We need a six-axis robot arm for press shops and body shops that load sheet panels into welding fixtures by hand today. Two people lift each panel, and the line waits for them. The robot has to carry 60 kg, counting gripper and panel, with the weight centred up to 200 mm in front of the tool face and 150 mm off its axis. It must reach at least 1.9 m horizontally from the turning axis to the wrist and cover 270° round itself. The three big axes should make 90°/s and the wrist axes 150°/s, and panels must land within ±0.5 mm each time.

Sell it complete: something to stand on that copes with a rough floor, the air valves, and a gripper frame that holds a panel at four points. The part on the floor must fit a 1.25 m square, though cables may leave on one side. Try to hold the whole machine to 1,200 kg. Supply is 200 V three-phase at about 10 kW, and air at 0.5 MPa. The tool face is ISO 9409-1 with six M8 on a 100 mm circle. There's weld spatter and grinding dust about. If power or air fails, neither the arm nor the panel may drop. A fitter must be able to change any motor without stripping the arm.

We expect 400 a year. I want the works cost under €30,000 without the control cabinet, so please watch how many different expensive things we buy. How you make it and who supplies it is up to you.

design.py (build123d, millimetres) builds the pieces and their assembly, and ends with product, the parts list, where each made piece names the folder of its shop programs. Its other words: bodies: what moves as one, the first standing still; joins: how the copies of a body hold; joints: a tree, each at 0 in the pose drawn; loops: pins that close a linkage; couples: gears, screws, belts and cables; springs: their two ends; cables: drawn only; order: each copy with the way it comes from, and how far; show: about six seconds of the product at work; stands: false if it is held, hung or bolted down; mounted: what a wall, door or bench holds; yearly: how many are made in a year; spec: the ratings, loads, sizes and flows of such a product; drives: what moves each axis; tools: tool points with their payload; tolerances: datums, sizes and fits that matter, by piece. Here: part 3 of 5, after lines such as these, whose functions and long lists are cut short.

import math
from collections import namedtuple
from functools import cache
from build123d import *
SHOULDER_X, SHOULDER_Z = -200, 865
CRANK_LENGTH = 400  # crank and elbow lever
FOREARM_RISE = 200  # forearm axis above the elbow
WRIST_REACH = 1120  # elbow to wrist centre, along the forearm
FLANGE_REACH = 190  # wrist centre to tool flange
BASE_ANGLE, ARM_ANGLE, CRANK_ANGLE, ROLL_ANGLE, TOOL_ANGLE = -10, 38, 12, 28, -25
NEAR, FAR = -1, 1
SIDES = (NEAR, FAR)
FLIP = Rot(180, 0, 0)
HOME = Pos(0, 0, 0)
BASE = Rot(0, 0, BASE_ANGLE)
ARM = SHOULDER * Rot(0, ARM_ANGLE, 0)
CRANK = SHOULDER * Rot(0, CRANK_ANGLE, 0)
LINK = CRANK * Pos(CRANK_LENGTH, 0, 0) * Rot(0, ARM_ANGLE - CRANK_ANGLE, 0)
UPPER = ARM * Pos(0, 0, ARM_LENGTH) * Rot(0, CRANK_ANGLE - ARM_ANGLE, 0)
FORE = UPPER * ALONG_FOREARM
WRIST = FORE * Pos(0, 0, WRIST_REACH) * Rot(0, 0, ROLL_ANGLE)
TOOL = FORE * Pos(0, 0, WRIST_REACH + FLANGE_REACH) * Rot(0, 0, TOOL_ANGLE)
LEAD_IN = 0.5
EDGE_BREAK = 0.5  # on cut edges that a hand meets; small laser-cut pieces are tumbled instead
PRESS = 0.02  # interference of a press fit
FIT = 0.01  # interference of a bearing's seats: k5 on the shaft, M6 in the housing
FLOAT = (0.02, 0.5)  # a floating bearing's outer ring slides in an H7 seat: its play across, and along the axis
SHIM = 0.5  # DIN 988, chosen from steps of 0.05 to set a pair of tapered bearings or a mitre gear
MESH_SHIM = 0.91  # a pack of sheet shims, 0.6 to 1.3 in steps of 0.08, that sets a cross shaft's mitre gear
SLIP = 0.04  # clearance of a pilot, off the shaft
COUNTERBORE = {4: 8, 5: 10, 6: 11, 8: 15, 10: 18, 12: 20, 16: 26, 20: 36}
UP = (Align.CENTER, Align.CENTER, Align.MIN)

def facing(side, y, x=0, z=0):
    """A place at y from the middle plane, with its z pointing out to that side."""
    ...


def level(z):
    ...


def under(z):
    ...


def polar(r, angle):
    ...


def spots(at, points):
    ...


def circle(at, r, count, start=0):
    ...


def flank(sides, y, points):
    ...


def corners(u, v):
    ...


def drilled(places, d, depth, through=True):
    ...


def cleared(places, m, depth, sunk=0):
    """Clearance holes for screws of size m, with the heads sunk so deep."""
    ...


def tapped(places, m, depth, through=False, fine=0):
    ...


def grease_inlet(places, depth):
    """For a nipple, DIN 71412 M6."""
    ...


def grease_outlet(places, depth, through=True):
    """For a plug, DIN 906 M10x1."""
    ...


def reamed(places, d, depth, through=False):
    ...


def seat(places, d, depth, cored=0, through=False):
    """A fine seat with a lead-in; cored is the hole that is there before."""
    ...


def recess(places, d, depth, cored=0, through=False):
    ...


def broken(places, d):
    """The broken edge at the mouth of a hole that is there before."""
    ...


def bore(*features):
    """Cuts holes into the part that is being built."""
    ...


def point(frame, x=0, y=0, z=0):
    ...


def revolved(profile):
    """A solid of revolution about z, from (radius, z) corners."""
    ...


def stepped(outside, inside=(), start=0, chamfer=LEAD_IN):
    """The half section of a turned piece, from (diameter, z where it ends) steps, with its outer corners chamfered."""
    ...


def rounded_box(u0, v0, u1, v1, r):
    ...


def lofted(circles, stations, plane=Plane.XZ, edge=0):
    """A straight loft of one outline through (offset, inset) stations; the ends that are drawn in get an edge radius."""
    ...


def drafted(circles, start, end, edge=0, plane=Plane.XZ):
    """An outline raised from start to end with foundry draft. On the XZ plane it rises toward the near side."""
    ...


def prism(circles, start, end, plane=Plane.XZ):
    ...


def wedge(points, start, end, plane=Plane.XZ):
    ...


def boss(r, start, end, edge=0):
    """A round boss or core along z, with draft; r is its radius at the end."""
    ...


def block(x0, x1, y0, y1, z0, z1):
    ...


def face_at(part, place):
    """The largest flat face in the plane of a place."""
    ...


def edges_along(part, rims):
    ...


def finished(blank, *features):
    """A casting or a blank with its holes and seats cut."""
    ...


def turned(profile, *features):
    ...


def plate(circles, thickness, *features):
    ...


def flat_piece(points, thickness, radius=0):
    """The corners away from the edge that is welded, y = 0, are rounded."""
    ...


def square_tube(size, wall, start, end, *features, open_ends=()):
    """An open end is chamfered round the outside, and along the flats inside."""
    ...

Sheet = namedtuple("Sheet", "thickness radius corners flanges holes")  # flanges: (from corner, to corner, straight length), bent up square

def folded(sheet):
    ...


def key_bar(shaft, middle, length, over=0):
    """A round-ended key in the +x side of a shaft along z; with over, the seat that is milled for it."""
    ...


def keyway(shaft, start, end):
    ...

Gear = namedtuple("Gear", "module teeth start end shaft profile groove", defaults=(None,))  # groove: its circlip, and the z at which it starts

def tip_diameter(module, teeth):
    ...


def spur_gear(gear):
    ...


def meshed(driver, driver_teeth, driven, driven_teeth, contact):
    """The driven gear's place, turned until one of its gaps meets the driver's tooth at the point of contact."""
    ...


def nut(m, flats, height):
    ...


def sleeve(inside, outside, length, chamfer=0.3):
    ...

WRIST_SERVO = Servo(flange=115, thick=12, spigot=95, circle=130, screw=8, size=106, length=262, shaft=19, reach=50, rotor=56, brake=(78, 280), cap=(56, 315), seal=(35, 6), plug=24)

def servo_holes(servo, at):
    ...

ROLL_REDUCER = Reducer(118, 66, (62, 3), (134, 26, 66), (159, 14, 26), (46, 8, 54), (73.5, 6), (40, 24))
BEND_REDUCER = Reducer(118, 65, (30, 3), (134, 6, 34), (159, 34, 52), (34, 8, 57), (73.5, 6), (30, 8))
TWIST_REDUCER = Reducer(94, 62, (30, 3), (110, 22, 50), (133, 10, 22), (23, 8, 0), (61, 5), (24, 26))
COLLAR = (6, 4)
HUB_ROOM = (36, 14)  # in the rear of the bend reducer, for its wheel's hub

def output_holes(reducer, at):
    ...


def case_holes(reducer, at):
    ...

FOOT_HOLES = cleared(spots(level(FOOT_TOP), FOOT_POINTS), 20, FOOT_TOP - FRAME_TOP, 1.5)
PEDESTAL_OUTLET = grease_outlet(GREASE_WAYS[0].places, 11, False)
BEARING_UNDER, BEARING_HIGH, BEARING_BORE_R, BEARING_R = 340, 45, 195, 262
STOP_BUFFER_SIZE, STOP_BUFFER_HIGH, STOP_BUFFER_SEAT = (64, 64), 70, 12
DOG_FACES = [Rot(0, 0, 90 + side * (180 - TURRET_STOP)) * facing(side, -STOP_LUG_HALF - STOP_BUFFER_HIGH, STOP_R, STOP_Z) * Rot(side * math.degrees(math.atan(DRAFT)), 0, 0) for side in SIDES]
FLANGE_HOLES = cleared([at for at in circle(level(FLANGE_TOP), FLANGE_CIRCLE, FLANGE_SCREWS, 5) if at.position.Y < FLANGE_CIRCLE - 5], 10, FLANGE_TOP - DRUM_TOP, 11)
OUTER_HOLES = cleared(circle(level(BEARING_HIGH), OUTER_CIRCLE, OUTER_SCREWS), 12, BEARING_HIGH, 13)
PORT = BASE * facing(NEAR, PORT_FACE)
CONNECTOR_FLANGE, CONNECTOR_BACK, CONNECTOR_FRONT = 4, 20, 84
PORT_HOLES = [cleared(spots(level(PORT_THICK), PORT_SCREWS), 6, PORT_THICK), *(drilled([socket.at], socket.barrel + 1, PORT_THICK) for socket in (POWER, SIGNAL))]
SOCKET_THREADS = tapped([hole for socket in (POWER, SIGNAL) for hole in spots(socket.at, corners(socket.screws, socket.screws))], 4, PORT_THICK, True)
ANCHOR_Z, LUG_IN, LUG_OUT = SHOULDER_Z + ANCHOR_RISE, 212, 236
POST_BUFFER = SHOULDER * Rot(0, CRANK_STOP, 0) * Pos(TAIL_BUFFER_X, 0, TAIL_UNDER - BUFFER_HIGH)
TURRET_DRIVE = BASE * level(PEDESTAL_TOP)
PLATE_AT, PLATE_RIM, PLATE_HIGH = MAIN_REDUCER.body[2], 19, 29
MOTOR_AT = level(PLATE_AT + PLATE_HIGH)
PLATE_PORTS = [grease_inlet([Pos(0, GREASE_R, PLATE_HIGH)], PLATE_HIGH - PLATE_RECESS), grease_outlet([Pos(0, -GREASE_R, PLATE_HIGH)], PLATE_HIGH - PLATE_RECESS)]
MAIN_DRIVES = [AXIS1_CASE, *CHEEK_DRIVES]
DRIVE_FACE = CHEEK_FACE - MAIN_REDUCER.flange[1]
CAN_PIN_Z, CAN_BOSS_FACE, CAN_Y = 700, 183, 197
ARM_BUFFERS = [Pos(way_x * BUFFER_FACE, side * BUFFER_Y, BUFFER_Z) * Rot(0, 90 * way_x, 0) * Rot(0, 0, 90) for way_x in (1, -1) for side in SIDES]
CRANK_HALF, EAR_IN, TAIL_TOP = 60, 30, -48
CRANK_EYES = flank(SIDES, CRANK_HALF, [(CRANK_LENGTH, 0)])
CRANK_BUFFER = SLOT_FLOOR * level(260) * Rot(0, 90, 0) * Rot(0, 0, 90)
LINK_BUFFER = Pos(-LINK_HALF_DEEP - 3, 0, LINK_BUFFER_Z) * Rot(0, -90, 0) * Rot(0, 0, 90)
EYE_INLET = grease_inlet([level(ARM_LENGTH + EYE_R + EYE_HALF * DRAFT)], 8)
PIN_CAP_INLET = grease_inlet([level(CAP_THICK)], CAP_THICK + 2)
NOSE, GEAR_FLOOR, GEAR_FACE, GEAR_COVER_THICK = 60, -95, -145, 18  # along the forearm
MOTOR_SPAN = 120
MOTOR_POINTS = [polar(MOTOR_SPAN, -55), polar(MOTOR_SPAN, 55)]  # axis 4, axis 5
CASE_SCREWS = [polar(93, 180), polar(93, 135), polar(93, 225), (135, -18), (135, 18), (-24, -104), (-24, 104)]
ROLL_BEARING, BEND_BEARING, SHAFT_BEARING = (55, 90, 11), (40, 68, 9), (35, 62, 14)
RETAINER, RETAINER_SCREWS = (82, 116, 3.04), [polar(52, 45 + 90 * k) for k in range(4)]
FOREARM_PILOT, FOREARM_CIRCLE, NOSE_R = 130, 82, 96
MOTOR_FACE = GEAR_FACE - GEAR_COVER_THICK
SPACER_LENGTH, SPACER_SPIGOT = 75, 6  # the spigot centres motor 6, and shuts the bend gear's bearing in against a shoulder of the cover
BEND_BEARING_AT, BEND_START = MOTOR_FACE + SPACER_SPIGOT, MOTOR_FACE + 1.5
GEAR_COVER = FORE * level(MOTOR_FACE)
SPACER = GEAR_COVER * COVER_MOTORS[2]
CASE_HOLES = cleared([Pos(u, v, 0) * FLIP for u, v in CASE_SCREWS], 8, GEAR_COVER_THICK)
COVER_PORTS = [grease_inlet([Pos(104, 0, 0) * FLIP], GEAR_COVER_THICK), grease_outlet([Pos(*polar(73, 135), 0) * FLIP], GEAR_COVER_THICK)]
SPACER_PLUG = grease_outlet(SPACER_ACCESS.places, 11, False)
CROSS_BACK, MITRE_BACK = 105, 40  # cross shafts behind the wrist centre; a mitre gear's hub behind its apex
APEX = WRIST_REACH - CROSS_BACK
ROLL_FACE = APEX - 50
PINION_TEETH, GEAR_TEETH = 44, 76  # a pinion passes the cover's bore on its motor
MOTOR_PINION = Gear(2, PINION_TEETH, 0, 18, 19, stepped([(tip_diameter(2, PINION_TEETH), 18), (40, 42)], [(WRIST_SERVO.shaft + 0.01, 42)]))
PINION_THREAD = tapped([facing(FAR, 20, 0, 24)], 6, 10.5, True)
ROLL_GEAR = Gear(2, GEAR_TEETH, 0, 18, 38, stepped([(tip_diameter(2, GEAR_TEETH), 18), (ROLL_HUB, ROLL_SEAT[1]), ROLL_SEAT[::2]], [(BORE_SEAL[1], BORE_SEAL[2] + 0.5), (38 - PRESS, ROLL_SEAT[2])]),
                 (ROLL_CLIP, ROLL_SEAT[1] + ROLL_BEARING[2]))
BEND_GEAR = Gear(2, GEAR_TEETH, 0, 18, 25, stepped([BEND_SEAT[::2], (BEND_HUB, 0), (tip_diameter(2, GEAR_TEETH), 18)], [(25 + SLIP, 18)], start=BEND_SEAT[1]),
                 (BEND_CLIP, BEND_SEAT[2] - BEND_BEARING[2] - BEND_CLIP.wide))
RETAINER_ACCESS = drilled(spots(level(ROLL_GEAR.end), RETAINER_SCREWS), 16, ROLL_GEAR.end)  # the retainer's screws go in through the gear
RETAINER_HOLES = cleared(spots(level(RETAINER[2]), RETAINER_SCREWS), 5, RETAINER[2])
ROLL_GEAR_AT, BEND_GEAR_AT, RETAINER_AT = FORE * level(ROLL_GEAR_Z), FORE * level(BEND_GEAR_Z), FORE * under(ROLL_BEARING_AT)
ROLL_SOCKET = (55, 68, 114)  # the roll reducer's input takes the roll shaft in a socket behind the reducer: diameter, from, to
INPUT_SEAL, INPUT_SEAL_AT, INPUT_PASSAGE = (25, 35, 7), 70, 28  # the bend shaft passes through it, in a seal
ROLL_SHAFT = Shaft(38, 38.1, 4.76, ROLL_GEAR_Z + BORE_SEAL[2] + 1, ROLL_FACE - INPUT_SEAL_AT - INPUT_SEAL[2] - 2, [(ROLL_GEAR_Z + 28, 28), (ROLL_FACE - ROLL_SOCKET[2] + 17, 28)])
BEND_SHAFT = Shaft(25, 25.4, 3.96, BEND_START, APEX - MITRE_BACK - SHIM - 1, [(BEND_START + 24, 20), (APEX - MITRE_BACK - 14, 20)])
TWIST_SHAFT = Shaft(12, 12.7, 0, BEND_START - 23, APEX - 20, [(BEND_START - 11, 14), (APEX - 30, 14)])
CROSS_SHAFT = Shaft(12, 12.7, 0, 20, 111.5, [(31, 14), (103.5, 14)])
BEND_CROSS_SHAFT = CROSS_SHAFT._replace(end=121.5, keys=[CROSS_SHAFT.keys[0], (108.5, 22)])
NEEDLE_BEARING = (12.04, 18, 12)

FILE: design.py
NEEDLE_SEATS = reamed([level(BEND_SHAFT.end), under(BEND_SHAFT.start)], NEEDLE_BEARING[1] - PRESS, NEEDLE_BEARING[2] - 1.5)  # N6, as drawn cups need
THRUST_WASHER = (12.2, 24, 1)  # one at each end of the bend shaft: they fix the twist shaft's place, and a shim on the front one its gear's mesh
COUPLING_HUBS = (20, 36, 59)  # where the small hub, the bellows and the motor's hub end
COUPLING_THREADS = [tapped([Rot(0, 0, 135) * Pos(20, 0, z) * Rot(0, 90, 0)], 6, 20 - shaft / 2, True) for z, shaft in ((10, TWIST_SHAFT.d), (48, WRIST_SERVO.shaft))]
COUPLING_AT = FORE * under(BEND_START - THRUST_WASHER[2] - 0.1)
# Two oil-filled bushes tie the three shafts together at mid-span. They then whirl at 4,300 rpm, and the fastest runs at 2,940
STEADY_BUSH, OUTER_STEADY_BUSH = stepped([(17.3, 16)], [(12.1, 16)]), stepped([(28.4, 16)], [(25.1, 16)], chamfer=0.4)
STEADY_AT = (BEND_SHAFT.start + BEND_SHAFT.end) / 2 - 8
PINION_SEATS = [FORE * Pos(*MOTOR_POINTS[0], 0) * under(GEAR_FLOOR - 6), FORE * Pos(*MOTOR_POINTS[1], 0) * level(GEAR_FACE + 2)]
PINIONS = [meshed(gear, GEAR_TEETH, at, PINION_TEETH, point(FORE, *(c * GEAR_TEETH / MOTOR_SPAN for c in centre), GEAR_FLOOR)) for gear, at, centre in zip((ROLL_GEAR_AT, BEND_GEAR_AT), PINION_SEATS, MOTOR_POINTS)]
WRIST_ROTORS = [PINIONS[0] * level(GEAR_FLOOR - 6 - MOTOR_FACE), PINIONS[1] * under(MOTOR_FACE - GEAR_FACE - 2), FORE * under(MOTOR_FACE - SPACER_LENGTH)]


def keyed_shaft(shaft, *features, fit=0):
    with BuildPart() as part:
        with BuildSketch(Plane.XY.offset(shaft.start)):
            Circle((shaft.d + fit) / 2)
            if shaft.wall:
                Circle(shaft.stock / 2 - shaft.wall, mode=Mode.SUBTRACT)
        extrude(amount=shaft.end - shaft.start)
        if fit:
            chamfer(part.edges().filter_by(GeomType.CIRCLE), LEAD_IN)
        add([key_bar(shaft.d, *key) for key in shaft.keys], mode=Mode.SUBTRACT)
        bore(*features)
    return part.part


def end_thread(shaft):
    return tapped([level(shaft.end)], 4, 10)


def make_motor_pinion():
    return finished(spur_gear(MOTOR_PINION), PINION_THREAD)


def make_roll_gear():
    return finished(spur_gear(ROLL_GEAR), RETAINER_ACCESS)


def make_bearing_retainer():
    return finished(sleeve(*RETAINER, 0), RETAINER_HOLES)


def make_bend_gear():
    return spur_gear(BEND_GEAR)


def make_roll_shaft():
    return keyed_shaft(ROLL_SHAFT)


def make_bend_shaft():
    return keyed_shaft(BEND_SHAFT, NEEDLE_SEATS)


def make_twist_shaft():
    return keyed_shaft(TWIST_SHAFT)


def make_steady_bush():
    return turned(STEADY_BUSH)


def make_outer_steady_bush():
    return turned(OUTER_STEADY_BUSH)


def make_coupling():
    small, bellows, end = COUPLING_HUBS
    folds = [(38 if k % 2 else 30, small + (bellows - small) * (k + 1) / 7) for k in range(7)]
    with BuildPart() as part:
        add(revolved(stepped([(40, small), *folds, (40, end)], [(TWIST_SHAFT.d + SLIP, small), (27, bellows), (WRIST_SERVO.shaft + SLIP, end)])))
        add([keyway(TWIST_SHAFT.d, 0, small), keyway(WRIST_SERVO.shaft, bellows, end)], mode=Mode.SUBTRACT)
        bore(*COUPLING_THREADS)
    return part.part

# ================================================================ Forearm: a tube welded between a flange and a bell, whose seats are cut after welding
TUBE_D, TUBE_WALL, TUBE_START, TUBE_END = 127, 4.76, 120, 835
TUBE_BORE = TUBE_D - 2 * TUBE_WALL
BELL_END = ROLL_FACE - ROLL_REDUCER.flange[2]
ROOT_THICK = 16
FOREARM_FLANGE_HOLES = cleared(circle(level(NOSE + ROOT_THICK), FOREARM_CIRCLE, 12, 15), 10, ROOT_THICK)
FOREARM_SPIGOT = (FOREARM_PILOT - SLIP, 6)
ROLL_SEAL, BELL_ROOM = (ROLL_SOCKET[0], 72, 8), 58  # a web with a seal closes the roll reducer's grease room
BELL_WEB, BELL_R = BELL_END - BELL_ROOM, 76
BELL_COLLAR = (80, 28)
BELL_SEATS = [seat([level(BELL_END)], ROLL_REDUCER.body[0], BELL_ROOM, cored=ROLL_REDUCER.body[0] - 5), seat([level(BELL_WEB)], *ROLL_SEAL[1:], cored=ROLL_SEAL[1] - 5)]
BELL_THREADS = tapped(case_holes(ROLL_REDUCER, level(BELL_END) * Rot(0, 0, ROLL_ANGLE)), 6, 16)
BELL_PORTS = [port([Rot(0, 0, a) * Pos(BELL_R, 0, BELL_WEB + 9) * Rot(0, 90, 0)], BELL_R - ROLL_REDUCER.body[0] / 2) for port, a in ((grease_inlet, 70), (grease_outlet, 130))]


def forearm_flange(stock=0):
    r, face = FOREARM_SPIGOT[0] / 2, NOSE - FOREARM_SPIGOT[1]
    return [(54, face), (r - 0.8, face), (r + stock, face + 0.8 + stock), (r + stock, NOSE - stock), (94 - stock, NOSE - stock), (95, NOSE + 1), (95, NOSE + ROOT_THICK - 1), (94, NOSE + ROOT_THICK),
            (72, NOSE + ROOT_THICK), (TUBE_D / 2 + 0.7, TUBE_START - EDGE_BREAK), (TUBE_D / 2 + 0.2, TUBE_START), (TUBE_BORE / 2 - 0.2, TUBE_START), (TUBE_BORE / 2 - 0.2, TUBE_START + 7), (TUBE_BORE / 2 - 1.2, TUBE_START + 8), (54, TUBE_START + 8)]


def forearm_bell(stock=0):
    """Before its seats are bored."""
    (wide, narrow), back, waist = (holes.cored / 2 for holes in BELL_SEATS), BELL_WEB - ROLL_SEAL[2], ROLL_SEAL[0] / 2 + 4
    return [(53, TUBE_END - 8), (TUBE_BORE / 2 - 1.2, TUBE_END - 8), (TUBE_BORE / 2 - 0.2, TUBE_END - 7), (TUBE_BORE / 2 - 0.2, TUBE_END), (TUBE_D / 2 + 0.2, TUBE_END), (TUBE_D / 2 + 0.7, TUBE_END + EDGE_BREAK), (67, TUBE_END + 18), (BELL_R - 1, TUBE_END + 40), (BELL_R, TUBE_END + 46),
            (BELL_R, BELL_END - BELL_COLLAR[1] - 2), (BELL_COLLAR[0], BELL_END - BELL_COLLAR[1]), (BELL_COLLAR[0], BELL_END - 1), (BELL_COLLAR[0] - 1 - stock, BELL_END + stock), (wide, BELL_END + stock), (wide, BELL_WEB + stock), (narrow, BELL_WEB + stock), (narrow, back + stock), (waist, back + stock), (waist, back - 4), (53, back - 4)]


SADDLE_THICK, SADDLES, SADDLE_FACE, SADDLE_SCREWS = 15.88, (190, 330), 106, (-92, 72)
SADDLE_OUTLINE = [(-104, -SADDLE_FACE), (88, -SADDLE_FACE), (88, 18 - SADDLE_FACE), polar(TUBE_D / 2, -38), (0, -TUBE_D / 2), polar(TUBE_D / 2, -142), (-104, 18 - SADDLE_FACE)]
SADDLE_THREADS = tapped(flank([NEAR], SADDLE_FACE, [(x, SADDLE_THICK / 2) for x in SADDLE_SCREWS]), 6, 12)


def make_forearm_tube():
    with BuildPart() as part:
        with BuildSketch(Plane.XY.offset(TUBE_START)):
            Circle(TUBE_D / 2)
            Circle(TUBE_BORE / 2, mode=Mode.SUBTRACT)
        extrude(amount=TUBE_END - TUBE_START)
    return part.part


def make_forearm_flange():
    return turned(forearm_flange(), FOREARM_FLANGE_HOLES)


def make_forearm_bell():
    return turned(forearm_bell(), *BELL_SEATS, BELL_THREADS, *BELL_PORTS)


def make_saddle():
    with BuildPart() as part:
        with BuildSketch():
            with BuildLine():
                Polyline(*SADDLE_OUTLINE[5:], *SADDLE_OUTLINE[:4])
                ThreePointArc(*SADDLE_OUTLINE[3:6])
            make_face()
        extrude(amount=SADDLE_THICK)
        bore(SADDLE_THREADS)
    return part.part


# Two-bolt pipe clamps, DIN 3567, carry the hoses along the forearm
HOSE_CLAMPS, CLAMP_WIDE, CLAMP_THICK, CLAMP_GAP, CLAMP_BOLT = (585, 795), 40, 4, 3, 82


def make_hose_clamp():
    with BuildPart() as part:
        with BuildSketch(Plane.XY.offset(-CLAMP_WIDE / 2)):
            Circle(TUBE_D / 2 + CLAMP_THICK)
            with Locations((0, CLAMP_GAP)):
                Rectangle(2 * CLAMP_BOLT + 26, CLAMP_THICK, align=(Align.CENTER, Align.MIN))
                Rectangle(300, 200, align=(Align.CENTER, Align.MAX), mode=Mode.SUBTRACT)
            Circle(TUBE_D / 2, mode=Mode.SUBTRACT)
        extrude(amount=CLAMP_WIDE)
        bore(cleared(flank([FAR], CLAMP_GAP + CLAMP_THICK, [(-CLAMP_BOLT, 0), (CLAMP_BOLT, 0)]), 8, CLAMP_THICK))
    return part.part


# Valve plate and box, measured from the elbow: u rearward, v up
VALVE_PLATE_THICK, VALVE_PLATE_TOP, VALVE_SHELF = 4.76, 311, (-380, -170)
VALVE_PLATE_AT = UPPER * facing(FAR, -SADDLE_FACE - VALVE_PLATE_THICK)  # v runs down
SADDLE_POINTS = [(-s, FOREARM_RISE + x) for s in SADDLES for x in SADDLE_SCREWS]
VALVE_BOX_SIZE, VALVE_BOX_MIDDLE, VALVE_BOX_THICK = (245, 125, 80), (-240, 247), 1.9
TRAY_SCREWS, MANIFOLD_SCREWS = corners(104, 44), [(-32, -18), (32, -18)]
SHELF_SCREWS = [-325, -225]
SHELF_UNDER, SHELF_LEG = VALVE_PLATE_TOP + VALVE_PLATE_THICK, 60
SHELF_TIP = 2 * VALVE_PLATE_THICK + SHELF_LEG
VALVE_PLATE_THREADS = tapped([Pos(VALVE_BOX_MIDDLE[0] + u, -VALVE_BOX_MIDDLE[1] - v, VALVE_PLATE_THICK) for u, v in TRAY_SCREWS + MANIFOLD_SCREWS], 4, VALVE_PLATE_THICK, True)
VALVE_PLATE = Sheet(VALVE_PLATE_THICK, VALVE_PLATE_THICK,
                    [(u, -v) for u, v in ((-425, 306), (VALVE_SHELF[0] - 6, 306), (VALVE_SHELF[0], VALVE_PLATE_TOP), (VALVE_SHELF[1], VALVE_PLATE_TOP), (VALVE_SHELF[1] + 6, 306), (-95, 306), (-89, 314), (54, 314), (58, 274), (-104, 94), (-373, 88), (-425, 127))],
                    [((VALVE_SHELF[0], -VALVE_PLATE_TOP), (VALVE_SHELF[1], -VALVE_PLATE_TOP), SHELF_LEG)],
                    [cleared([Pos(u, -v, VALVE_PLATE_THICK) for u, v in SADDLE_POINTS], 6, VALVE_PLATE_THICK),
                     drilled([Pos(u, -v, VALVE_PLATE_THICK) for u, v in ((-57, 293), (23, 293), (-108, 110))], 9, VALVE_PLATE_THICK),
                     cleared([Pos(u, -SHELF_UNDER, 40) * Rot(-90, 0, 0) for u in SHELF_SCREWS], 5, VALVE_PLATE_THICK),
                     VALVE_PLATE_THREADS])
VALVE_BOX = UPPER * facing(NEAR, SADDLE_FACE + VALVE_PLATE_THICK, *VALVE_BOX_MIDDLE)
TRAY_HALF = [size / 2 - 2 * VALVE_BOX_THICK for size in VALVE_BOX_SIZE[:2]]
FITTINGS = [Pos(u, -VALVE_BOX_SIZE[1] / 2, w) * Rot(90, 0, 0) for u, w in (*((u, 46) for u in range(-78, 103, 30)), (60, 22), (90, 22))]  # six for three clamps, the exhaust, and two for the upper clamp
VALVE_SOCKET = Pos(VALVE_BOX_SIZE[0] / 2, -8, 44) * Rot(0, 90, 0)
VALVE_INLET = Pos(VALVE_BOX_SIZE[0] / 2, 30, 20) * Rot(0, 90, 0)
LID_SCREWS = [Pos(u, side * VALVE_BOX_SIZE[1] / 2, VALVE_BOX_SIZE[2] - 9) * Rot(-90 * side, 0, 0) for side in SIDES for u in (-102, 102)]


def tray_corners(u, v, c):
    return [(c - u, -v), (u - c, -v), (u - c, c - v), (u, c - v), (u, v - c), (u - c, v - c), (u - c, v), (c - u, v), (c - u, v - c), (-u, v - c), (-u, c - v), (c - u, c - v)]


TRAY_CORNERS = tray_corners(*TRAY_HALF, 0.8)
VALVE_TRAY = Sheet(VALVE_BOX_THICK, VALVE_BOX_THICK, TRAY_CORNERS, [(TRAY_CORNERS[k], TRAY_CORNERS[k + 1], VALVE_BOX_SIZE[2] - 4 * VALVE_BOX_THICK) for k in (0, 3, 6, 9)],
                   [cleared(spots(level(VALVE_BOX_THICK), TRAY_SCREWS + MANIFOLD_SCREWS), 4, VALVE_BOX_THICK),
                    drilled([Pos(u - VALVE_BOX_MIDDLE[0], v - VALVE_BOX_MIDDLE[1], VALVE_BOX_THICK) for u, v in SADDLE_POINTS if v > FOREARM_RISE], 14, VALVE_BOX_THICK),
                    drilled(FITTINGS, 14, VALVE_BOX_THICK), drilled([VALVE_SOCKET], 24, VALVE_BOX_THICK), drilled([VALVE_INLET], 11, VALVE_BOX_THICK), drilled(LID_SCREWS, 2.8, VALVE_BOX_THICK)])
LID_HALF = (VALVE_BOX_SIZE[0] / 2, VALVE_BOX_SIZE[1] / 2 - VALVE_BOX_THICK)
LID_CORNERS = corners(*LID_HALF)
LID_FLIP = under(VALVE_BOX_SIZE[2])
VALVE_LID = Sheet(VALVE_BOX_THICK, VALVE_BOX_THICK, LID_CORNERS, [(LID_CORNERS[k], LID_CORNERS[k + 1], 14) for k in (0, 2)], [drilled([LID_FLIP * hole * level(VALVE_BOX_THICK) for hole in LID_SCREWS], 4, VALVE_BOX_THICK)])
SPARE_MOUTHS = broken([at for hole in VALVE_PLATE.holes[1].places for at in (hole, hole * under(-VALVE_PLATE_THICK))], VALVE_PLATE.holes[1].d)
MAIN_VALVE = UPPER * Pos(sum(SHELF_SCREWS) / 2, 40 - SADDLE_FACE - VALVE_PLATE_THICK, SHELF_UNDER + VALVE_PLATE_THICK)
MAIN_VALVE_HOLES = cleared(spots(level(14), [(-50, 0), (50, 0)]), 5, 14)
BRACKET_THICK, BRACKET_BEND = 4.76, 152.5
HOSE_BRACKET = Sheet(BRACKET_THICK, BRACKET_THICK, [(122, -30), (BRACKET_BEND, -30), (BRACKET_BEND, 30), (122, 30)], [((BRACKET_BEND, -30), (BRACKET_BEND, 30), 116)],
                     [cleared(spots(level(BRACKET_THICK), CASE_SCREWS[3:5]), 8, BRACKET_THICK), drilled([Pos(BRACKET_BEND + 2 * BRACKET_THICK, 0, z) * Rot(0, 90, 0) for z in (30, 70, 110)], 9, BRACKET_THICK)])


def valve_plate_rims():
    """The outline on each face, but for the bend and its reliefs, and the rim round the shelf's tip."""
    blank = folded(VALVE_PLATE)
    faces = [face_at(blank, level(z)) for z in (0, VALVE_PLATE_THICK, SHELF_TIP)]
    return [*(Wire(face.outer_wire().edges().filter_by(lambda edge: not (VALVE_SHELF[0] - 6 < edge.center().X < VALVE_SHELF[1] + 6 and edge.center().Y < -VALVE_BOX_MIDDLE[1]))) for face in faces[:2]), faces[2].outer_wire()]


def make_valve_plate():
    top = -SHELF_UNDER - VALVE_PLATE_THICK
    with BuildPart() as part:
        add(folded(VALVE_PLATE))
        chamfer(edges_along(part, valve_plate_rims()), EDGE_BREAK)
        bore(SPARE_MOUTHS)
        for u, inward in zip(VALVE_SHELF, (EDGE_BREAK, -EDGE_BREAK)):  # the shelf's two upper edges
            add(wedge([(u - inward, top - EDGE_BREAK), (u + 2 * inward, top - EDGE_BREAK), (u - inward, top + 2 * EDGE_BREAK)], 2 * VALVE_PLATE_THICK, SHELF_TIP, Plane.XY), mode=Mode.SUBTRACT)
    return part.part


def make_valve_box():
    return folded(VALVE_TRAY)


def make_valve_box_lid():
    return folded(VALVE_LID)


def make_hose_bracket():
    return folded(HOSE_BRACKET)


def make_valve_manifold():
    with BuildPart() as part:
        add([block(-99, 99, -30, 8, 0, 18), block(-99, 108, -30, -26, 18, 54), block(80, 99, 6, 40, 8, 30), block(86, 108, -26, -6, 16, 54)])  # the clamps' ports and the exhaust lie in the front face, the inlet in an end
        for u in (-52, -12.5, 12.5, 52):
            add([block(u - 12, u + 12, -26, 6, 18, 54), block(u - 12, u + 12, 6, 42, 22, 50)])
        bore(cleared(spots(level(18), MANIFOLD_SCREWS), 4, 18))
    return part.part


def make_supply_valve():
    with BuildPart() as part:
        add([block(-62, 62, -22, 22, 0, 14), block(-34, 40, -14, 14, 14, 34)])
        add(prism(rounded_box(-11, 32, 11, 54, 3), -30, 40, Plane.YZ))
        for start, end, half, top in ((-40, -14, 16, 62), (-10, 6, 16, 58), (9, 25, 15, 57), (28, 42, 14, 56)):  # plug, coil, pilot and end cap
            add(prism(rounded_box(-half, 33, half, top, 2), start, end, Plane.YZ))
        bore(MAIN_VALVE_HOLES)
    return part.part


def make_tube_fitting():
    with BuildPart() as part:
        add(nut(6.2, 17, 7))
        add(revolved(stepped([(14, 0), (13, 20)], [(6.2, 20)], start=-10)))
    return part.part


def make_grommet():
    return turned(stepped([(13, -VALVE_BOX_THICK), (11, 0), (16, 2.5)], [(8.2, 2.5)], start=-VALVE_BOX_THICK - 1.5, chamfer=0.4))


def make_valve_connector():
    return turned(stepped([(24, 0), (36, 5), (26, 18), (32, 36), (26, 58)], start=-14, chamfer=1))


# ================================================================ Wrist: the origin is the wrist centre, z forward, y along axis 5
# Axes 4 to 6 are set to zero with a level: on a prong's milled face, on the tool flange's face, and on pins in two of its holes
PRONG_IN, GEAR_POCKET_FLOOR, WRIST_COVER_THICK = 50, 91, 4.76
PRONG_OUT = {NEAR: 117, FAR: 127}
TILT_HALF, NECK_R, CARTRIDGE_D = 44, 40, 60
WRIST_BACK = ROLL_FACE - WRIST_REACH
SMALL_BEARING, TILT_BEARING, TILT_SEAL = (12, 32, 10), (60, 85, 13), (60, 80, 8)
NEAR_PRONG = [(30, -156, 8), (54, -130, 8), (68, 28, 8), (30, 69, 8), (-30, 69, 8), (-68, 28, 8), (-54, -130, 8), (-30, -156, 8)]
FAR_PRONG = [(0, -CROSS_BACK, 58), (0, 0, 92)]
GEAR_POCKETS = {NEAR: [(0, -CROSS_BACK, 46), (0, 0, 67)], FAR: [(0, -CROSS_BACK, 46), (0, 0, 77)]}
NEAR_COVER_SCREWS = [(u * side, v) for side in SIDES for u, v in ((28, -154), (53, -128), (67.5, 29), (30, 68))]
FAR_COVER_SCREWS = [(u * side, v) for side in SIDES for u, v in ((26, -150), (62, -82), (85.5, 10), (43, 74.5))]
CARTRIDGE_SCREWS = [polar(36, a) for a in (-90, 20, 160)]
CROSS_MOUTHS = flank(SIDES, GEAR_POCKET_FLOOR, [(0, -CROSS_BACK)])
BEND_DRIVE = WRIST * facing(FAR, TILT_HALF)
BEND_FLANGE_Y = TILT_HALF + BEND_REDUCER.flange[1]
TILT_BEARING_AT = 65  # it is pressed onto the trunnion on the bench, and floats in the prong: the bend reducer locates the tilt housing
TILT_BEARING_FLOOR = TILT_BEARING_AT - FLOAT[1]
WRIST_SEATS = [
    recess([facing(FAR, PRONG_OUT[FAR])], BEND_REDUCER.flange[0] + 3, PRONG_OUT[FAR] - BEND_FLANGE_Y, cored=126),
    seat([facing(FAR, BEND_FLANGE_Y)], BEND_REDUCER.body[0], BEND_FLANGE_Y - PRONG_IN, cored=126, through=True),
    seat([facing(NEAR, GEAR_POCKET_FLOOR - 1)], TILT_BEARING[1] + FLOAT[0], GEAR_POCKET_FLOOR - 1 - TILT_BEARING_FLOOR, cored=72),
    seat([facing(NEAR, TILT_BEARING_FLOOR)], TILT_SEAL[1], TILT_SEAL[2] + 1, cored=72),
    seat(CROSS_MOUTHS, CARTRIDGE_D, GEAR_POCKET_FLOOR - MITRE_BACK + 2, cored=52),
    recess(flank(SIDES, MITRE_BACK - 2, [(0, -CROSS_BACK)]), CARTRIDGE_D - 1, MITRE_BACK - 2, cored=52),
    seat([under(WRIST_BACK)], SHAFT_BEARING[1] - FIT, SHAFT_BEARING[2] + ROLL_REDUCER.pilot[1]),
    recess([under(WRIST_BACK + 17)], 58, 33),
]
WRIST_THREADS = [
    tapped(output_holes(ROLL_REDUCER, under(WRIST_BACK)), 8, 18),
    tapped(case_holes(BEND_REDUCER, facing(FAR, BEND_FLANGE_Y)), 6, 15),
    tapped(flank(SIDES, GEAR_POCKET_FLOOR, [(u, v - CROSS_BACK) for u, v in CARTRIDGE_SCREWS]), 4, 9),
    tapped(flank([NEAR], PRONG_OUT[NEAR], NEAR_COVER_SCREWS) + flank([FAR], PRONG_OUT[FAR], FAR_COVER_SCREWS), 4, 9),
]


@cache
def wrist_casting(stock=0):
    with BuildPart() as part:
        add(lofted(NEAR_PRONG, [(PRONG_IN, 7), (PRONG_IN + 12, 0), (PRONG_OUT[NEAR] + stock, 1.2)]))
        add(lofted(FAR_PRONG, [(-PRONG_IN, 12), (-PRONG_IN - 18, 0), (-PRONG_OUT[FAR] - stock, 1.2)]))
        room, face = ROLL_REDUCER.flange[0] / 2 + 3.5, ROLL_REDUCER.carrier / 2
        add(revolved([(0, -200), (room, -200), (room, WRIST_BACK + 6), (room - 6, WRIST_BACK + 9), (0, WRIST_BACK + 9)]), mode=Mode.SUBTRACT)
        add(prism([(0, -CROSS_BACK, 37), (0, -CROSS_BACK - 10, 37)], -PRONG_IN - 2, PRONG_IN + 2))
        add(revolved([(0, WRIST_BACK - stock), (face, WRIST_BACK - stock), (face, WRIST_BACK + 13), (42, WRIST_BACK + 36), (34, -CROSS_BACK), (0, -CROSS_BACK)]))
        for side in SIDES:
            add(drafted(GEAR_POCKETS[side], -side * (PRONG_OUT[side] + 6), -side * (GEAR_POCKET_FLOOR - 1)), mode=Mode.SUBTRACT)
            add(facing(side, 0, 0, -CROSS_BACK) * boss(41, GEAR_POCKET_FLOOR - 2, GEAR_POCKET_FLOOR + stock))
        add(facing(FAR, 0) * boss(WRIST_SEATS[1].cored / 2, PRONG_OUT[FAR], PRONG_IN - 1), mode=Mode.SUBTRACT)
        add(facing(NEAR, 0) * boss(WRIST_SEATS[2].cored / 2, PRONG_OUT[NEAR], PRONG_IN - 1), mode=Mode.SUBTRACT)
        with Locations(*flank(SIDES, 0, [(0, -CROSS_BACK)])):
            add(boss(WRIST_SEATS[4].cored / 2, PRONG_OUT[NEAR], 0), mode=Mode.SUBTRACT)
    return part.part


def make_wrist_housing():
    return finished(wrist_casting(), *WRIST_SEATS, *WRIST_THREADS)


NEAR_COVER_OUTLINE, FAR_COVER_OUTLINE = ([(u, v, r - 0.5) for u, v, r in prong] for prong in (NEAR_PRONG, FAR_PRONG))
NEAR_COVER_HOLES = cleared(spots(level(WRIST_COVER_THICK), NEAR_COVER_SCREWS), 4, WRIST_COVER_THICK)
FAR_COVER_HOLES = cleared(spots(level(WRIST_COVER_THICK), FAR_COVER_SCREWS), 4, WRIST_COVER_THICK)
# Grease goes in at both covers, through the open bearings of the cross shafts, and out at the far cover and the tilt housing
NIPPLE_THREAD = grease_inlet([Pos(-34, -10, WRIST_COVER_THICK)], WRIST_COVER_THICK)
FAR_COVER_PORTS = [grease_inlet([Pos(-50, -10, 0) * FLIP], WRIST_COVER_THICK), grease_outlet([Pos(42, -66, 0) * FLIP], WRIST_COVER_THICK)]
WRIST_COVERS = [WRIST * facing(NEAR, PRONG_OUT[NEAR]), WRIST * facing(NEAR, -PRONG_OUT[FAR] - WRIST_COVER_THICK)]


def make_twist_gear_cover():
    return plate(NEAR_COVER_OUTLINE, WRIST_COVER_THICK, NEAR_COVER_HOLES, NIPPLE_THREAD)


def make_bend_gear_cover():
    return plate(FAR_COVER_OUTLINE, WRIST_COVER_THICK, FAR_COVER_HOLES, *FAR_COVER_PORTS)


# Cartridges carry the cross shafts, each on a shim pack; z is the distance from the apex of the mitre gears
CARTRIDGE_END, CARTRIDGE_FLANGE = 96, 82
CARTRIDGE_FLAT = (24, BEND_FLANGE_Y - 1)  # it clears the bend reducer's flange: distance from the axis, and where it starts
CARTRIDGE_BORE = [(SMALL_BEARING[1] - FIT, MITRE_BACK + SMALL_BEARING[2]), (27, CARTRIDGE_END - SMALL_BEARING[2]), (SMALL_BEARING[1] - FIT, CARTRIDGE_END)]
CARTRIDGE = stepped([(CARTRIDGE_D - SLIP, GEAR_POCKET_FLOOR + MESH_SHIM), (CARTRIDGE_FLANGE, CARTRIDGE_END)], CARTRIDGE_BORE, start=MITRE_BACK)
CARTRIDGE_HOLES = cleared(spots(level(CARTRIDGE_END), CARTRIDGE_SCREWS), 4, CARTRIDGE_END - GEAR_POCKET_FLOOR)
CARTRIDGE_SHIM_HOLES = cleared(spots(level(MESH_SHIM), CARTRIDGE_SCREWS), 4, MESH_SHIM)
CARTRIDGES = [WRIST * facing(NEAR, 0, 0, -CROSS_BACK), WRIST * facing(FAR, 0, 0, -CROSS_BACK) * Rot(0, 0, 180), WRIST]
CROSS_SPACER = stepped([(17.5, CARTRIDGE_BORE[1][1])], [(CROSS_SHAFT.d + 0.1, CARTRIDGE_BORE[1][1])], start=CARTRIDGE_BORE[0][1], chamfer=0.3)  # it takes the end screw's pull past the balls
TRUNNION_FLOOR, TRUNNION_SCREWS = 30, [polar(25, 45 + 90 * k) for k in range(4)]
TILT_TRUNNION_START = TRUNNION_FLOOR + MESH_SHIM
TILT_TRUNNION_SEATS = [(TILT_BEARING[0] - PRESS, TILT_TRUNNION_START, TILT_BEARING_AT - 1), (TILT_BEARING[0] + FIT, TILT_BEARING_AT - 1, TILT_BEARING_AT + TILT_BEARING[2])]
TILT_TRUNNION = stepped([*(seat[::2] for seat in TILT_TRUNNION_SEATS), (66, CARTRIDGE_END)], CARTRIDGE_BORE, start=TILT_TRUNNION_START)
TILT_TRUNNION_HOLES = cleared(spots(level(CARTRIDGE_END), TRUNNION_SCREWS), 5, CARTRIDGE_END - TILT_TRUNNION_START, 6)
TRUNNION_SHIM_HOLES = cleared(spots(level(MESH_SHIM), TRUNNION_SCREWS), 5, MESH_SHIM)
# Each spur gear is keyed and clamped by its end screw, which draws those of the cross shafts onto a light press fit. Axis 5's have longer hubs and keys: 100 MPa on their flanks at peak torque
WRIST_FACE, WRIST_GEAR_HIGH, BEND_GEAR_HIGH, WRIST_HUB, BEND_INPUT_D = 10, 16, 26, 24, 19
END_WASHER, WHEEL_WASHER = (4.3, 15, 1.25), (4.3, 25, 1.25)
WRIST_TEETH = (56, 84)
BIG_MITRE, SMALL_MITRE, MITRE_HUB = 27, 18, 20


def wrist_gear(teeth, high, shaft, hub, inside):
    return Gear(1.5, teeth, high - WRIST_FACE, high, shaft, stepped([(hub, high - WRIST_FACE), (tip_diameter(1.5, teeth), high)], [(inside, high)]))


WRIST_PINION, WRIST_WHEEL = (wrist_gear(teeth, WRIST_GEAR_HIGH, CROSS_SHAFT.d, WRIST_HUB, CROSS_SHAFT.d - FIT) for teeth in WRIST_TEETH)
BEND_PINION = wrist_gear(WRIST_TEETH[0], BEND_GEAR_HIGH, CROSS_SHAFT.d, WRIST_HUB, CROSS_SHAFT.d - FIT)
BEND_WHEEL = wrist_gear(WRIST_TEETH[1], BEND_GEAR_HIGH, BEND_INPUT_D, HUB_ROOM[0] - 2, BEND_INPUT_D + FIT)  # H7: it slides onto the built-in reducer, whose bearings take no press force


def beyond_flat(start):
    return block(-CARTRIDGE_FLANGE, CARTRIDGE_FLANGE, CARTRIDGE_FLAT[0], CARTRIDGE_FLANGE, start, CARTRIDGE_END + 1)


def make_cartridge():
    with BuildPart() as part:
        add(turned(CARTRIDGE, CARTRIDGE_HOLES))
        add(beyond_flat(CARTRIDGE_FLAT[1]), mode=Mode.SUBTRACT)
    return part.part


def make_cartridge_shim():
    with BuildPart() as part:
        add(sleeve(CARTRIDGE_D + 1, CARTRIDGE_FLANGE, MESH_SHIM, 0))
        add(beyond_flat(0), mode=Mode.SUBTRACT)
        bore(CARTRIDGE_SHIM_HOLES)
    return part.part


def make_tilt_trunnion():
    return turned(TILT_TRUNNION, TILT_TRUNNION_HOLES)


def make_trunnion_shim():
    return finished(sleeve(40, TILT_BEARING[0] - 1, MESH_SHIM, 0), TRUNNION_SHIM_HOLES)


def make_cross_shaft():
    return keyed_shaft(CROSS_SHAFT, end_thread(CROSS_SHAFT), fit=FIT)


def make_bend_cross_shaft():
    return keyed_shaft(BEND_CROSS_SHAFT, end_thread(BEND_CROSS_SHAFT), fit=FIT)


def make_cross_spacer():
    return turned(CROSS_SPACER)


def make_wrist_pinion():
    return spur_gear(WRIST_PINION)


def make_wrist_wheel():
    return spur_gear(WRIST_WHEEL)


def make_bend_pinion():
    return spur_gear(BEND_PINION)


def make_bend_wheel():
    return spur_gear(BEND_WHEEL)


# Each shaft is turned until its gear meshes with the one before it
FLANGE_THICK = 24
TWIST_FACE = FLANGE_REACH - FLANGE_THICK
INPUT_MITRES = FORE * under(APEX)
TWIST_CROSS = meshed(INPUT_MITRES, SMALL_MITRE, CARTRIDGES[0], SMALL_MITRE, point(WRIST, 0, -18, -CROSS_BACK - 18))
BEND_CROSS = meshed(INPUT_MITRES, BIG_MITRE, CARTRIDGES[1], BIG_MITRE, point(WRIST, 0, 27, -CROSS_BACK - 27))
TWIST_CENTRE = meshed(TWIST_CROSS, WRIST_TEETH[0], WRIST * facing(NEAR, 0), WRIST_TEETH[1], point(WRIST, 0, -108, -63))
BEND_INPUT = meshed(BEND_CROSS, WRIST_TEETH[0], WRIST * facing(FAR, 0), WRIST_TEETH[1], point(WRIST, 0, 108, -63))
TWIST_INPUT = meshed(TWIST_CENTRE, SMALL_MITRE, WRIST, SMALL_MITRE, point(WRIST, 0, -18, 18))
CROSS_SHAFTS = [TWIST_CROSS, BEND_CROSS, TWIST_CENTRE, TWIST_INPUT]
TWIST_SHAFTS = [at for at in CROSS_SHAFTS if at is not BEND_CROSS]
END_WASHERS = [at * level(CARTRIDGE_END + (BEND_GEAR_HIGH if at in (BEND_CROSS, BEND_INPUT) else WRIST_GEAR_HIGH)) for at in (*CROSS_SHAFTS, BEND_INPUT)]
MITRE_SHOULDER = APEX - ROLL_FACE - ROLL_REDUCER.pilot[1] - SHAFT_BEARING[2] - SHIM  # of the bend shaft's pinion, on a shim before its bearing
ROLL_DRIVE = WRIST * under(WRIST_BACK)
TWIST_DRIVE = WRIST * under(TWIST_FACE)


def make_roll_reducer_input():
    (d, start), (socket, front, end) = ROLL_REDUCER.input, ROLL_SOCKET
    inside = [(INPUT_PASSAGE, INPUT_SEAL_AT), (INPUT_SEAL[1], INPUT_SEAL_AT + INPUT_SEAL[2] + 1), (ROLL_SHAFT.d + SLIP, end)]
    with BuildPart() as part:
        add(revolved(stepped([(d + COLLAR[0], start + COLLAR[1]), (d, front), (socket, end)], inside, start=start)))
        add(keyway(ROLL_SHAFT.d, inside[1][1], end), mode=Mode.SUBTRACT)
    return part.part


def make_bend_reducer_input():
    d, start = BEND_REDUCER.input[0], TILT_HALF + BEND_REDUCER.input[1]
    with BuildPart() as part:
        add(revolved(stepped([(d + COLLAR[0], start + COLLAR[1]), (d, CARTRIDGE_END), (BEND_INPUT_D, BEND_CROSS_SHAFT.end)], start=start)))
        add(key_bar(BEND_INPUT_D, *BEND_CROSS_SHAFT.keys[1]))
        bore(end_thread(BEND_CROSS_SHAFT))
    return part.part


def make_twist_reducer_input():
    """The input gear sits on the last cross shaft as the spur gears do on theirs, and the reducer slides over it."""
    d, seat_end, end = TWIST_REDUCER.input[0], CARTRIDGE_END + WRIST_GEAR_HIGH, TWIST_FACE - TWIST_REDUCER.input[1]
    with BuildPart() as part:
        add(revolved(stepped([(d, end)], [(CROSS_SHAFT.d - FIT, seat_end), (END_WASHER[1] + 1.5, end)], start=CARTRIDGE_END)))
        add(keyway(CROSS_SHAFT.d, CARTRIDGE_END, seat_end), mode=Mode.SUBTRACT)
    return part.part


# Tilt housing
TILT_HUB_R, TILT_DRUM_R = 46, 68
TILT_END = TWIST_FACE - TWIST_REDUCER.flange[2]
DRUM_CONE, CONE_ANGLE = (55, 100), 28  # radius and z at which the cone starts; it passes the prongs at the ends of axis 5's range
BODY_FLOOR, CARRIER_FLOOR, MITRE_ROOM = TWIST_FACE - TWIST_REDUCER.body[2] - 2, TWIST_FACE - TWIST_REDUCER.length - 2, (MITRE_BACK - 2, 61)
TILT_SEATS = [
    seat([facing(NEAR, TILT_HALF)], TILT_BEARING[0], TILT_HALF - TRUNNION_FLOOR),
    recess([facing(NEAR, TRUNNION_FLOOR)], 40, TRUNNION_FLOOR + 22),
    seat([facing(FAR, TILT_HALF)], BEND_REDUCER.pilot[0], 4),
    seat([level(TILT_END)], TWIST_REDUCER.body[0], TILT_END - BODY_FLOOR, cored=TWIST_REDUCER.body[0] - 6),
    recess([level(BODY_FLOOR)], TWIST_REDUCER.carrier + 4, BODY_FLOOR - CARRIER_FLOOR, cored=78),
    recess([level(CARRIER_FLOOR)], CARTRIDGE_FLANGE + 3, CARRIER_FLOOR - GEAR_POCKET_FLOOR, cored=54),
    seat([level(GEAR_POCKET_FLOOR)], CARTRIDGE_D, GEAR_POCKET_FLOOR - MITRE_ROOM[1], cored=54, through=True),
    recess([level(MITRE_ROOM[0])], 41, MITRE_ROOM[0], cored=32),
]
TILT_THREADS = [
    tapped(spots(facing(NEAR, TRUNNION_FLOOR), TRUNNION_SCREWS), 5, 12),
    tapped(output_holes(BEND_REDUCER, facing(FAR, TILT_HALF)), 8, 15),
    tapped(case_holes(TWIST_REDUCER, level(TILT_END)), 5, 15),
    tapped(spots(level(GEAR_POCKET_FLOOR), CARTRIDGE_SCREWS), 4, 9),
]
TILT_OUTLET = grease_outlet([Pos(0, *DRUM_CONE) * Rot(-90 - CONE_ANGLE, 0, 0) * Pos(0, -6, 0)], 12)


@cache
def tilt_room():
    body, carrier, cartridge = (TILT_SEATS[k].cored / 2 for k in (3, 4, 6))
    wide, (low, high) = CARTRIDGE_D / 2 + 2, MITRE_ROOM
    return revolved([(0, -14), (12, -14), (16, -8), (16, low), (wide, low), (wide, high), (cartridge, high + 3), (cartridge, GEAR_POCKET_FLOOR + 3), (carrier, GEAR_POCKET_FLOOR + 3),
                     (carrier, CARRIER_FLOOR + 3), (carrier + 7, CARRIER_FLOOR + 3), (carrier + 7, BODY_FLOOR + 3), (body, BODY_FLOOR + 3), (body, TILT_END + 60), (0, TILT_END + 60)])


@cache
def tilt_shell(stock=0):
    r, z = DRUM_CONE
    rim = (r + 8, z + 8 / math.tan(math.radians(CONE_ANGLE)))
    with BuildPart() as part:
        with Locations(*flank(SIDES, 0, [(0, 0)])):
            add(boss(TILT_HUB_R - 1, 0, TILT_HALF + stock))
        add(revolved([(0, 0), (NECK_R - 1, 0), (NECK_R, 70), (NECK_R + 3, 80), (NECK_R + 9, GEAR_POCKET_FLOOR), DRUM_CONE, rim, (TILT_DRUM_R, 132), (TILT_DRUM_R, TILT_END), (0, TILT_END)]))
    return part.part


def make_tilt_housing():
    with BuildPart() as part:
        add(tilt_shell())
        add(tilt_room(), mode=Mode.SUBTRACT)
        bore(*TILT_SEATS, *TILT_THREADS, TILT_OUTLET)
    return part.part


# Tool flange, with a skirt over the reducer; its face is z = 0. ISO 9409-1-100-6-M8
TOOL_RECESS, TOOL_PILOT = (63, 7), (124.97, 8)  # H7 and h8; the screws' heads lie under the recess
SKIRT_D = 140  # it clears the roll reducer's screws when the tilt housing lands on the wrist housing, which ends axis 5
TOOL_FLANGE = stepped([(SKIRT_D, -TOOL_PILOT[1]), (TOOL_PILOT[0], 0)], [(TWIST_REDUCER.flange[0] + 2, -FLANGE_THICK), (TWIST_REDUCER.pilot[0], 4 - FLANGE_THICK), (20, -TOOL_RECESS[1]), (TOOL_RECESS[0], 0)], start=TILT_END + 2 - FLANGE_REACH)
TOOL_SCREWS = circle(HOME, 50, 6)
TOOL_FLANGE_HOLES = [cleared(output_holes(TWIST_REDUCER, level(-TOOL_RECESS[1])), 8, FLANGE_THICK - TOOL_RECESS[1], 8.5), tapped(TOOL_SCREWS, 8, 16), reamed([Pos(*polar(50, 90), 0)], 8, 9)]


def make_tool_flange():
    return turned(TOOL_FLANGE, *TOOL_FLANGE_HOLES)


# ================================================================ Gripper frame: x along its bars, z out of the flange
TOOL_PLATE_THICK, BAR, BAR_WALL, POST, POST_WALL = 12.7, 38.1, 2.4, 25.4, 2.4
LONG_Y, SHORT_Y = -43, 73
LONG_BAR, SHORT_BAR = (-660, 570), (-325, 211)
BAR_Z = TOOL_PLATE_THICK + BAR / 2
BAR_FRONT = TOOL_PLATE_THICK + BAR
TOOL_PLATE_OUTLINE = rounded_box(-90, LONG_Y - BAR / 2 - 4, 90, SHORT_Y + BAR / 2 + 4, 6)
SPIGOT_STUB = 25
TOOL_SPIGOT = stepped([(TOOL_RECESS[0] - SLIP, 0), (SPIGOT_STUB + 2 * PRESS, TOOL_PLATE_THICK - 0.7)], start=-5.5, chamfer=0.8)  # it centres the gripper in the flange
TOOL_PLATE_HOLES = [cleared([hole * level(TOOL_PLATE_THICK) for hole in TOOL_SCREWS], 8, TOOL_PLATE_THICK), reamed([level(TOOL_PLATE_THICK)], SPIGOT_STUB, TOOL_PLATE_THICK, True)]
TOOL_PIN_HOLE = reamed([Pos(*polar(50, 90), TOOL_PLATE_THICK)], 8, TOOL_PLATE_THICK, True)
ACCESS_HOLES = drilled([Pos(-BAR / 2, 0, z) * Rot(0, -90, 0) for z in (-25, 25)], 16, BAR)

ACCESS_MOUTHS = broken([at for hole in ACCESS_HOLES.places for at in (hole, hole * under(-BAR))], ACCESS_HOLES.d)
TOOL_BARS = [TOOL * Pos(0, y, BAR_Z) * Rot(0, 90, 0) for y in (LONG_Y, SHORT_Y)]
RUNG_LENGTH = SHORT_Y - LONG_Y - BAR
RUNGS = [TOOL * Pos(x, LONG_Y + BAR / 2, BAR_Z) * Rot(-90, 0, 0) for x in (SHORT_BAR[0] + BAR / 2, SHORT_BAR[1] - BAR / 2)]
GUSSET_THICK, GUSSET = 4.76, [(0, 0), (200, 0), (200, 6), (6, 60), (0, 60)]
GUSSETS = [TOOL * Pos(SHORT_BAR[1], LONG_Y + BAR / 2, BAR_Z - 12), TOOL * Pos(SHORT_BAR[0], LONG_Y + BAR / 2, BAR_Z - 12 + GUSSET_THICK) * Rot(0, 180, 0)]
HOOK_THICK = 9.53
TOP_HOOK = [(-60, 0), (28, 0), (28, 150), (0, 190), (-12, 182), (12, 146), (12, 90), (-60, 8)]
BOTTOM_HOOK = [(60, 0), (60, 8), (-8, 80), (-8, 104), (-24, 104), (-24, 0)]
HOOKS = [TOOL * Pos(x, LONG_Y + HOOK_THICK / 2, BAR_FRONT) * Rot(90, 0, 0) for x in (LONG_BAR[1] - 10, LONG_BAR[0] + 10)]
LONG_POST, SHORT_POST = 440, 210
POSTS = [TOOL * Pos(x, y, BAR_FRONT) for x, y in ((-100, LONG_Y), (SHORT_BAR[1] - BAR / 2, SHORT_Y), (SHORT_BAR[0] + BAR / 2, SHORT_Y))]
CLAMP_SIZE, CLAMP_SCREWS = (76, 52, 52), [(-24, 0), (24, 0)]


def clamp_seat(z):
    return Pos(-POST / 2, 0, z) * Rot(0, -90, 0)


LONG_POST_SEATS, SHORT_POST_SEATS = [clamp_seat(z) for z in (230, LONG_POST - 40)], [clamp_seat(SHORT_POST - 45)]
CLAMPS = [POSTS[0] * at for at in LONG_POST_SEATS] + [post * SHORT_POST_SEATS[0] for post in POSTS[1:]]
CLAMP_THREADS = tapped(spots(FLIP, CLAMP_SCREWS), 6, 14)


def post_holes(seats):
    """The screws' heads pass the far wall and bear on the inside of the near one."""
    places = [hole for at in seats for hole in spots(at, CLAMP_SCREWS)]
    return cleared(places, 6, POST_WALL), drilled([hole * under(-POST) for hole in places], COUNTERBORE[6], POST_WALL)


LONG_POST_MOUTHS = broken(post_holes(LONG_POST_SEATS)[1].places, COUNTERBORE[6])


def make_tool_plate():
    return plate(TOOL_PLATE_OUTLINE, TOOL_PLATE_THICK, *TOOL_PLATE_HOLES, TOOL_PIN_HOLE)


def make_tool_spigot():
    return turned(TOOL_SPIGOT)


def make_long_bar():
    return square_tube(BAR, BAR_WALL, *LONG_BAR, ACCESS_HOLES, ACCESS_MOUTHS, open_ends=LONG_BAR)


def make_short_bar():
    return square_tube(BAR, BAR_WALL, *SHORT_BAR, open_ends=SHORT_BAR)


def make_rung():
    return square_tube(BAR, BAR_WALL, 0, RUNG_LENGTH)


def make_long_post():
    return square_tube(POST, POST_WALL, 0, LONG_POST, *post_holes(LONG_POST_SEATS), LONG_POST_MOUTHS, open_ends=[LONG_POST])


def make_short_post():
    return square_tube(POST, POST_WALL, 0, SHORT_POST, *post_holes(SHORT_POST_SEATS))


def make_gusset():
    return flat_piece(GUSSET, GUSSET_THICK)


def make_top_hook():
    return flat_piece(TOP_HOOK, HOOK_THICK, 4)


def make_bottom_hook():
    return flat_piece(BOTTOM_HOOK, HOOK_THICK, 4)


def make_air_clamp():
    long, wide, high = CLAMP_SIZE
    with BuildPart() as part:
        add(prism(rounded_box(-wide / 2, 0, wide / 2, high, 5), -long / 2, long / 2, Plane.YZ))
        with Locations(Pos(long / 2, 0, high / 2) * Rot(0, 90, 0)):
            add(revolved(stepped([(16, 14), (30, 22)], chamfer=1)))
        with Locations(*flank([NEAR], wide / 2, [(-22, high / 2), (22, high / 2)])):
            Cylinder(7, 12, align=UP)
        bore(CLAMP_THREADS)
    return part.part


# ================================================================ Screws: name, then standard, size, length and the places of the heads
def heads(frames, holes):
    return [frame * place * level(-holes.sunk) for frame in (frames if isinstance(frames, list) else [frames]) for place in holes.places]


def bolts(reducer, frame):
    return output_holes(reducer, frame * level(reducer.bolts[2]))


def mounts(servo, frames):
    return [hole for frame in frames for hole in servo_holes(servo, frame * level(servo.thick))]


CAP, BUTTON = "ISO4762", "ISO7380"  # cap screws are of class 12.9
MAIN_MOTORS = [drive * MOTOR_AT for drive in MAIN_DRIVES]
PIN_CAPS = [CRANK * eye for eye in CRANK_EYES]
CRANK_SHAFT_AT = CRANK * facing(FAR, CRANK_HALF)
CARRIERS = [TURRET_DRIVE, ARM * facing(NEAR, DRIVE_FACE), CRANK * facing(FAR, DRIVE_FACE)]
BUFFERS = [ARM * at for at in ARM_BUFFERS] + [LINK * LINK_BUFFER, CRANK * CRANK_BUFFER, POST_BUFFER]
STOP_BUFFERS = [BASE * at for at in DOG_FACES]
MOTOR_PLATES = [drive * level(PLATE_AT) for drive in MAIN_DRIVES]
NIPPLES = (heads(MOTOR_PLATES, PLATE_PORTS[0]) + heads(PIN_CAPS, PIN_CAP_INLET) + heads(LINK, EYE_INLET) + heads(GEAR_COVER, COVER_PORTS[0]) + heads(FORE, BELL_PORTS[0])
           + heads(WRIST_COVERS[0], NIPPLE_THREAD) + heads(WRIST_COVERS[1], FAR_COVER_PORTS[0]))
GREASE_PLUGS = (heads(MOTOR_PLATES, PLATE_PORTS[1]) + heads(BASE, PEDESTAL_OUTLET) + heads(GEAR_COVER, COVER_PORTS[1]) + heads(FORE, BELL_PORTS[1])
                + heads(WRIST_COVERS[1] * Pos(0, 0, -2), FAR_COVER_PORTS[1]) + heads(WRIST, TILT_OUTLET) + heads(SPACER, SPACER_PLUG))
TRUNNIONS = [UPPER * facing(side, 0) for side in SIDES]
ARM_PINS = [ARM * facing(side, 0, 0, CAN_PIN_Z) for side in SIDES]
ANCHORS = [facing(side, 0, SHOULDER_X, ANCHOR_Z) for side in SIDES]
LEVER_AXIS = UPPER * facing(FAR, 0, CRANK_LENGTH)
CLAMP_HALVES = [FORE * level(s) * Rot(0, 0, a) for s in HOSE_CLAMPS for a in (10, 190)]
CLAMP_BOLTS = [half * facing(FAR, CLAMP_GAP + CLAMP_THICK, x) for half in CLAMP_HALVES[::2] for x in (-CLAMP_BOLT, CLAMP_BOLT)]
HOSE_BRACKET_AT = FORE * level(MOTOR_FACE - BRACKET_THICK)
TILT_TRUNNION_AT = WRIST * facing(NEAR, 0)
COUPLING_SCREWS = [COUPLING_AT * holes.places[0] * level(10 - holes.depth) for holes in COUPLING_THREADS]
ON_COVER = heads(GEAR_COVER, CASE_HOLES)
SCREWS = {
    "Foot screw": (CAP, 20, 70, heads(BASE, FOOT_HOLES)),
    "Top flange screw": (CAP, 10, 25, heads(BASE, FLANGE_HOLES)),
    "Outer ring screw": (CAP, 12, 55, heads(BASE * level(BEARING_UNDER), OUTER_HOLES)),
    "Stop buffer screw": (CAP, 12, 30, [at * level(STOP_BUFFER_SEAT) for at in STOP_BUFFERS]),
    "Connector plate screw": (BUTTON, 6, 12, heads(PORT, PORT_HOLES[0])),
    "Connector screw": (CAP, 4, 8, heads(PORT * level(CONNECTOR_FLANGE), SOCKET_THREADS)),
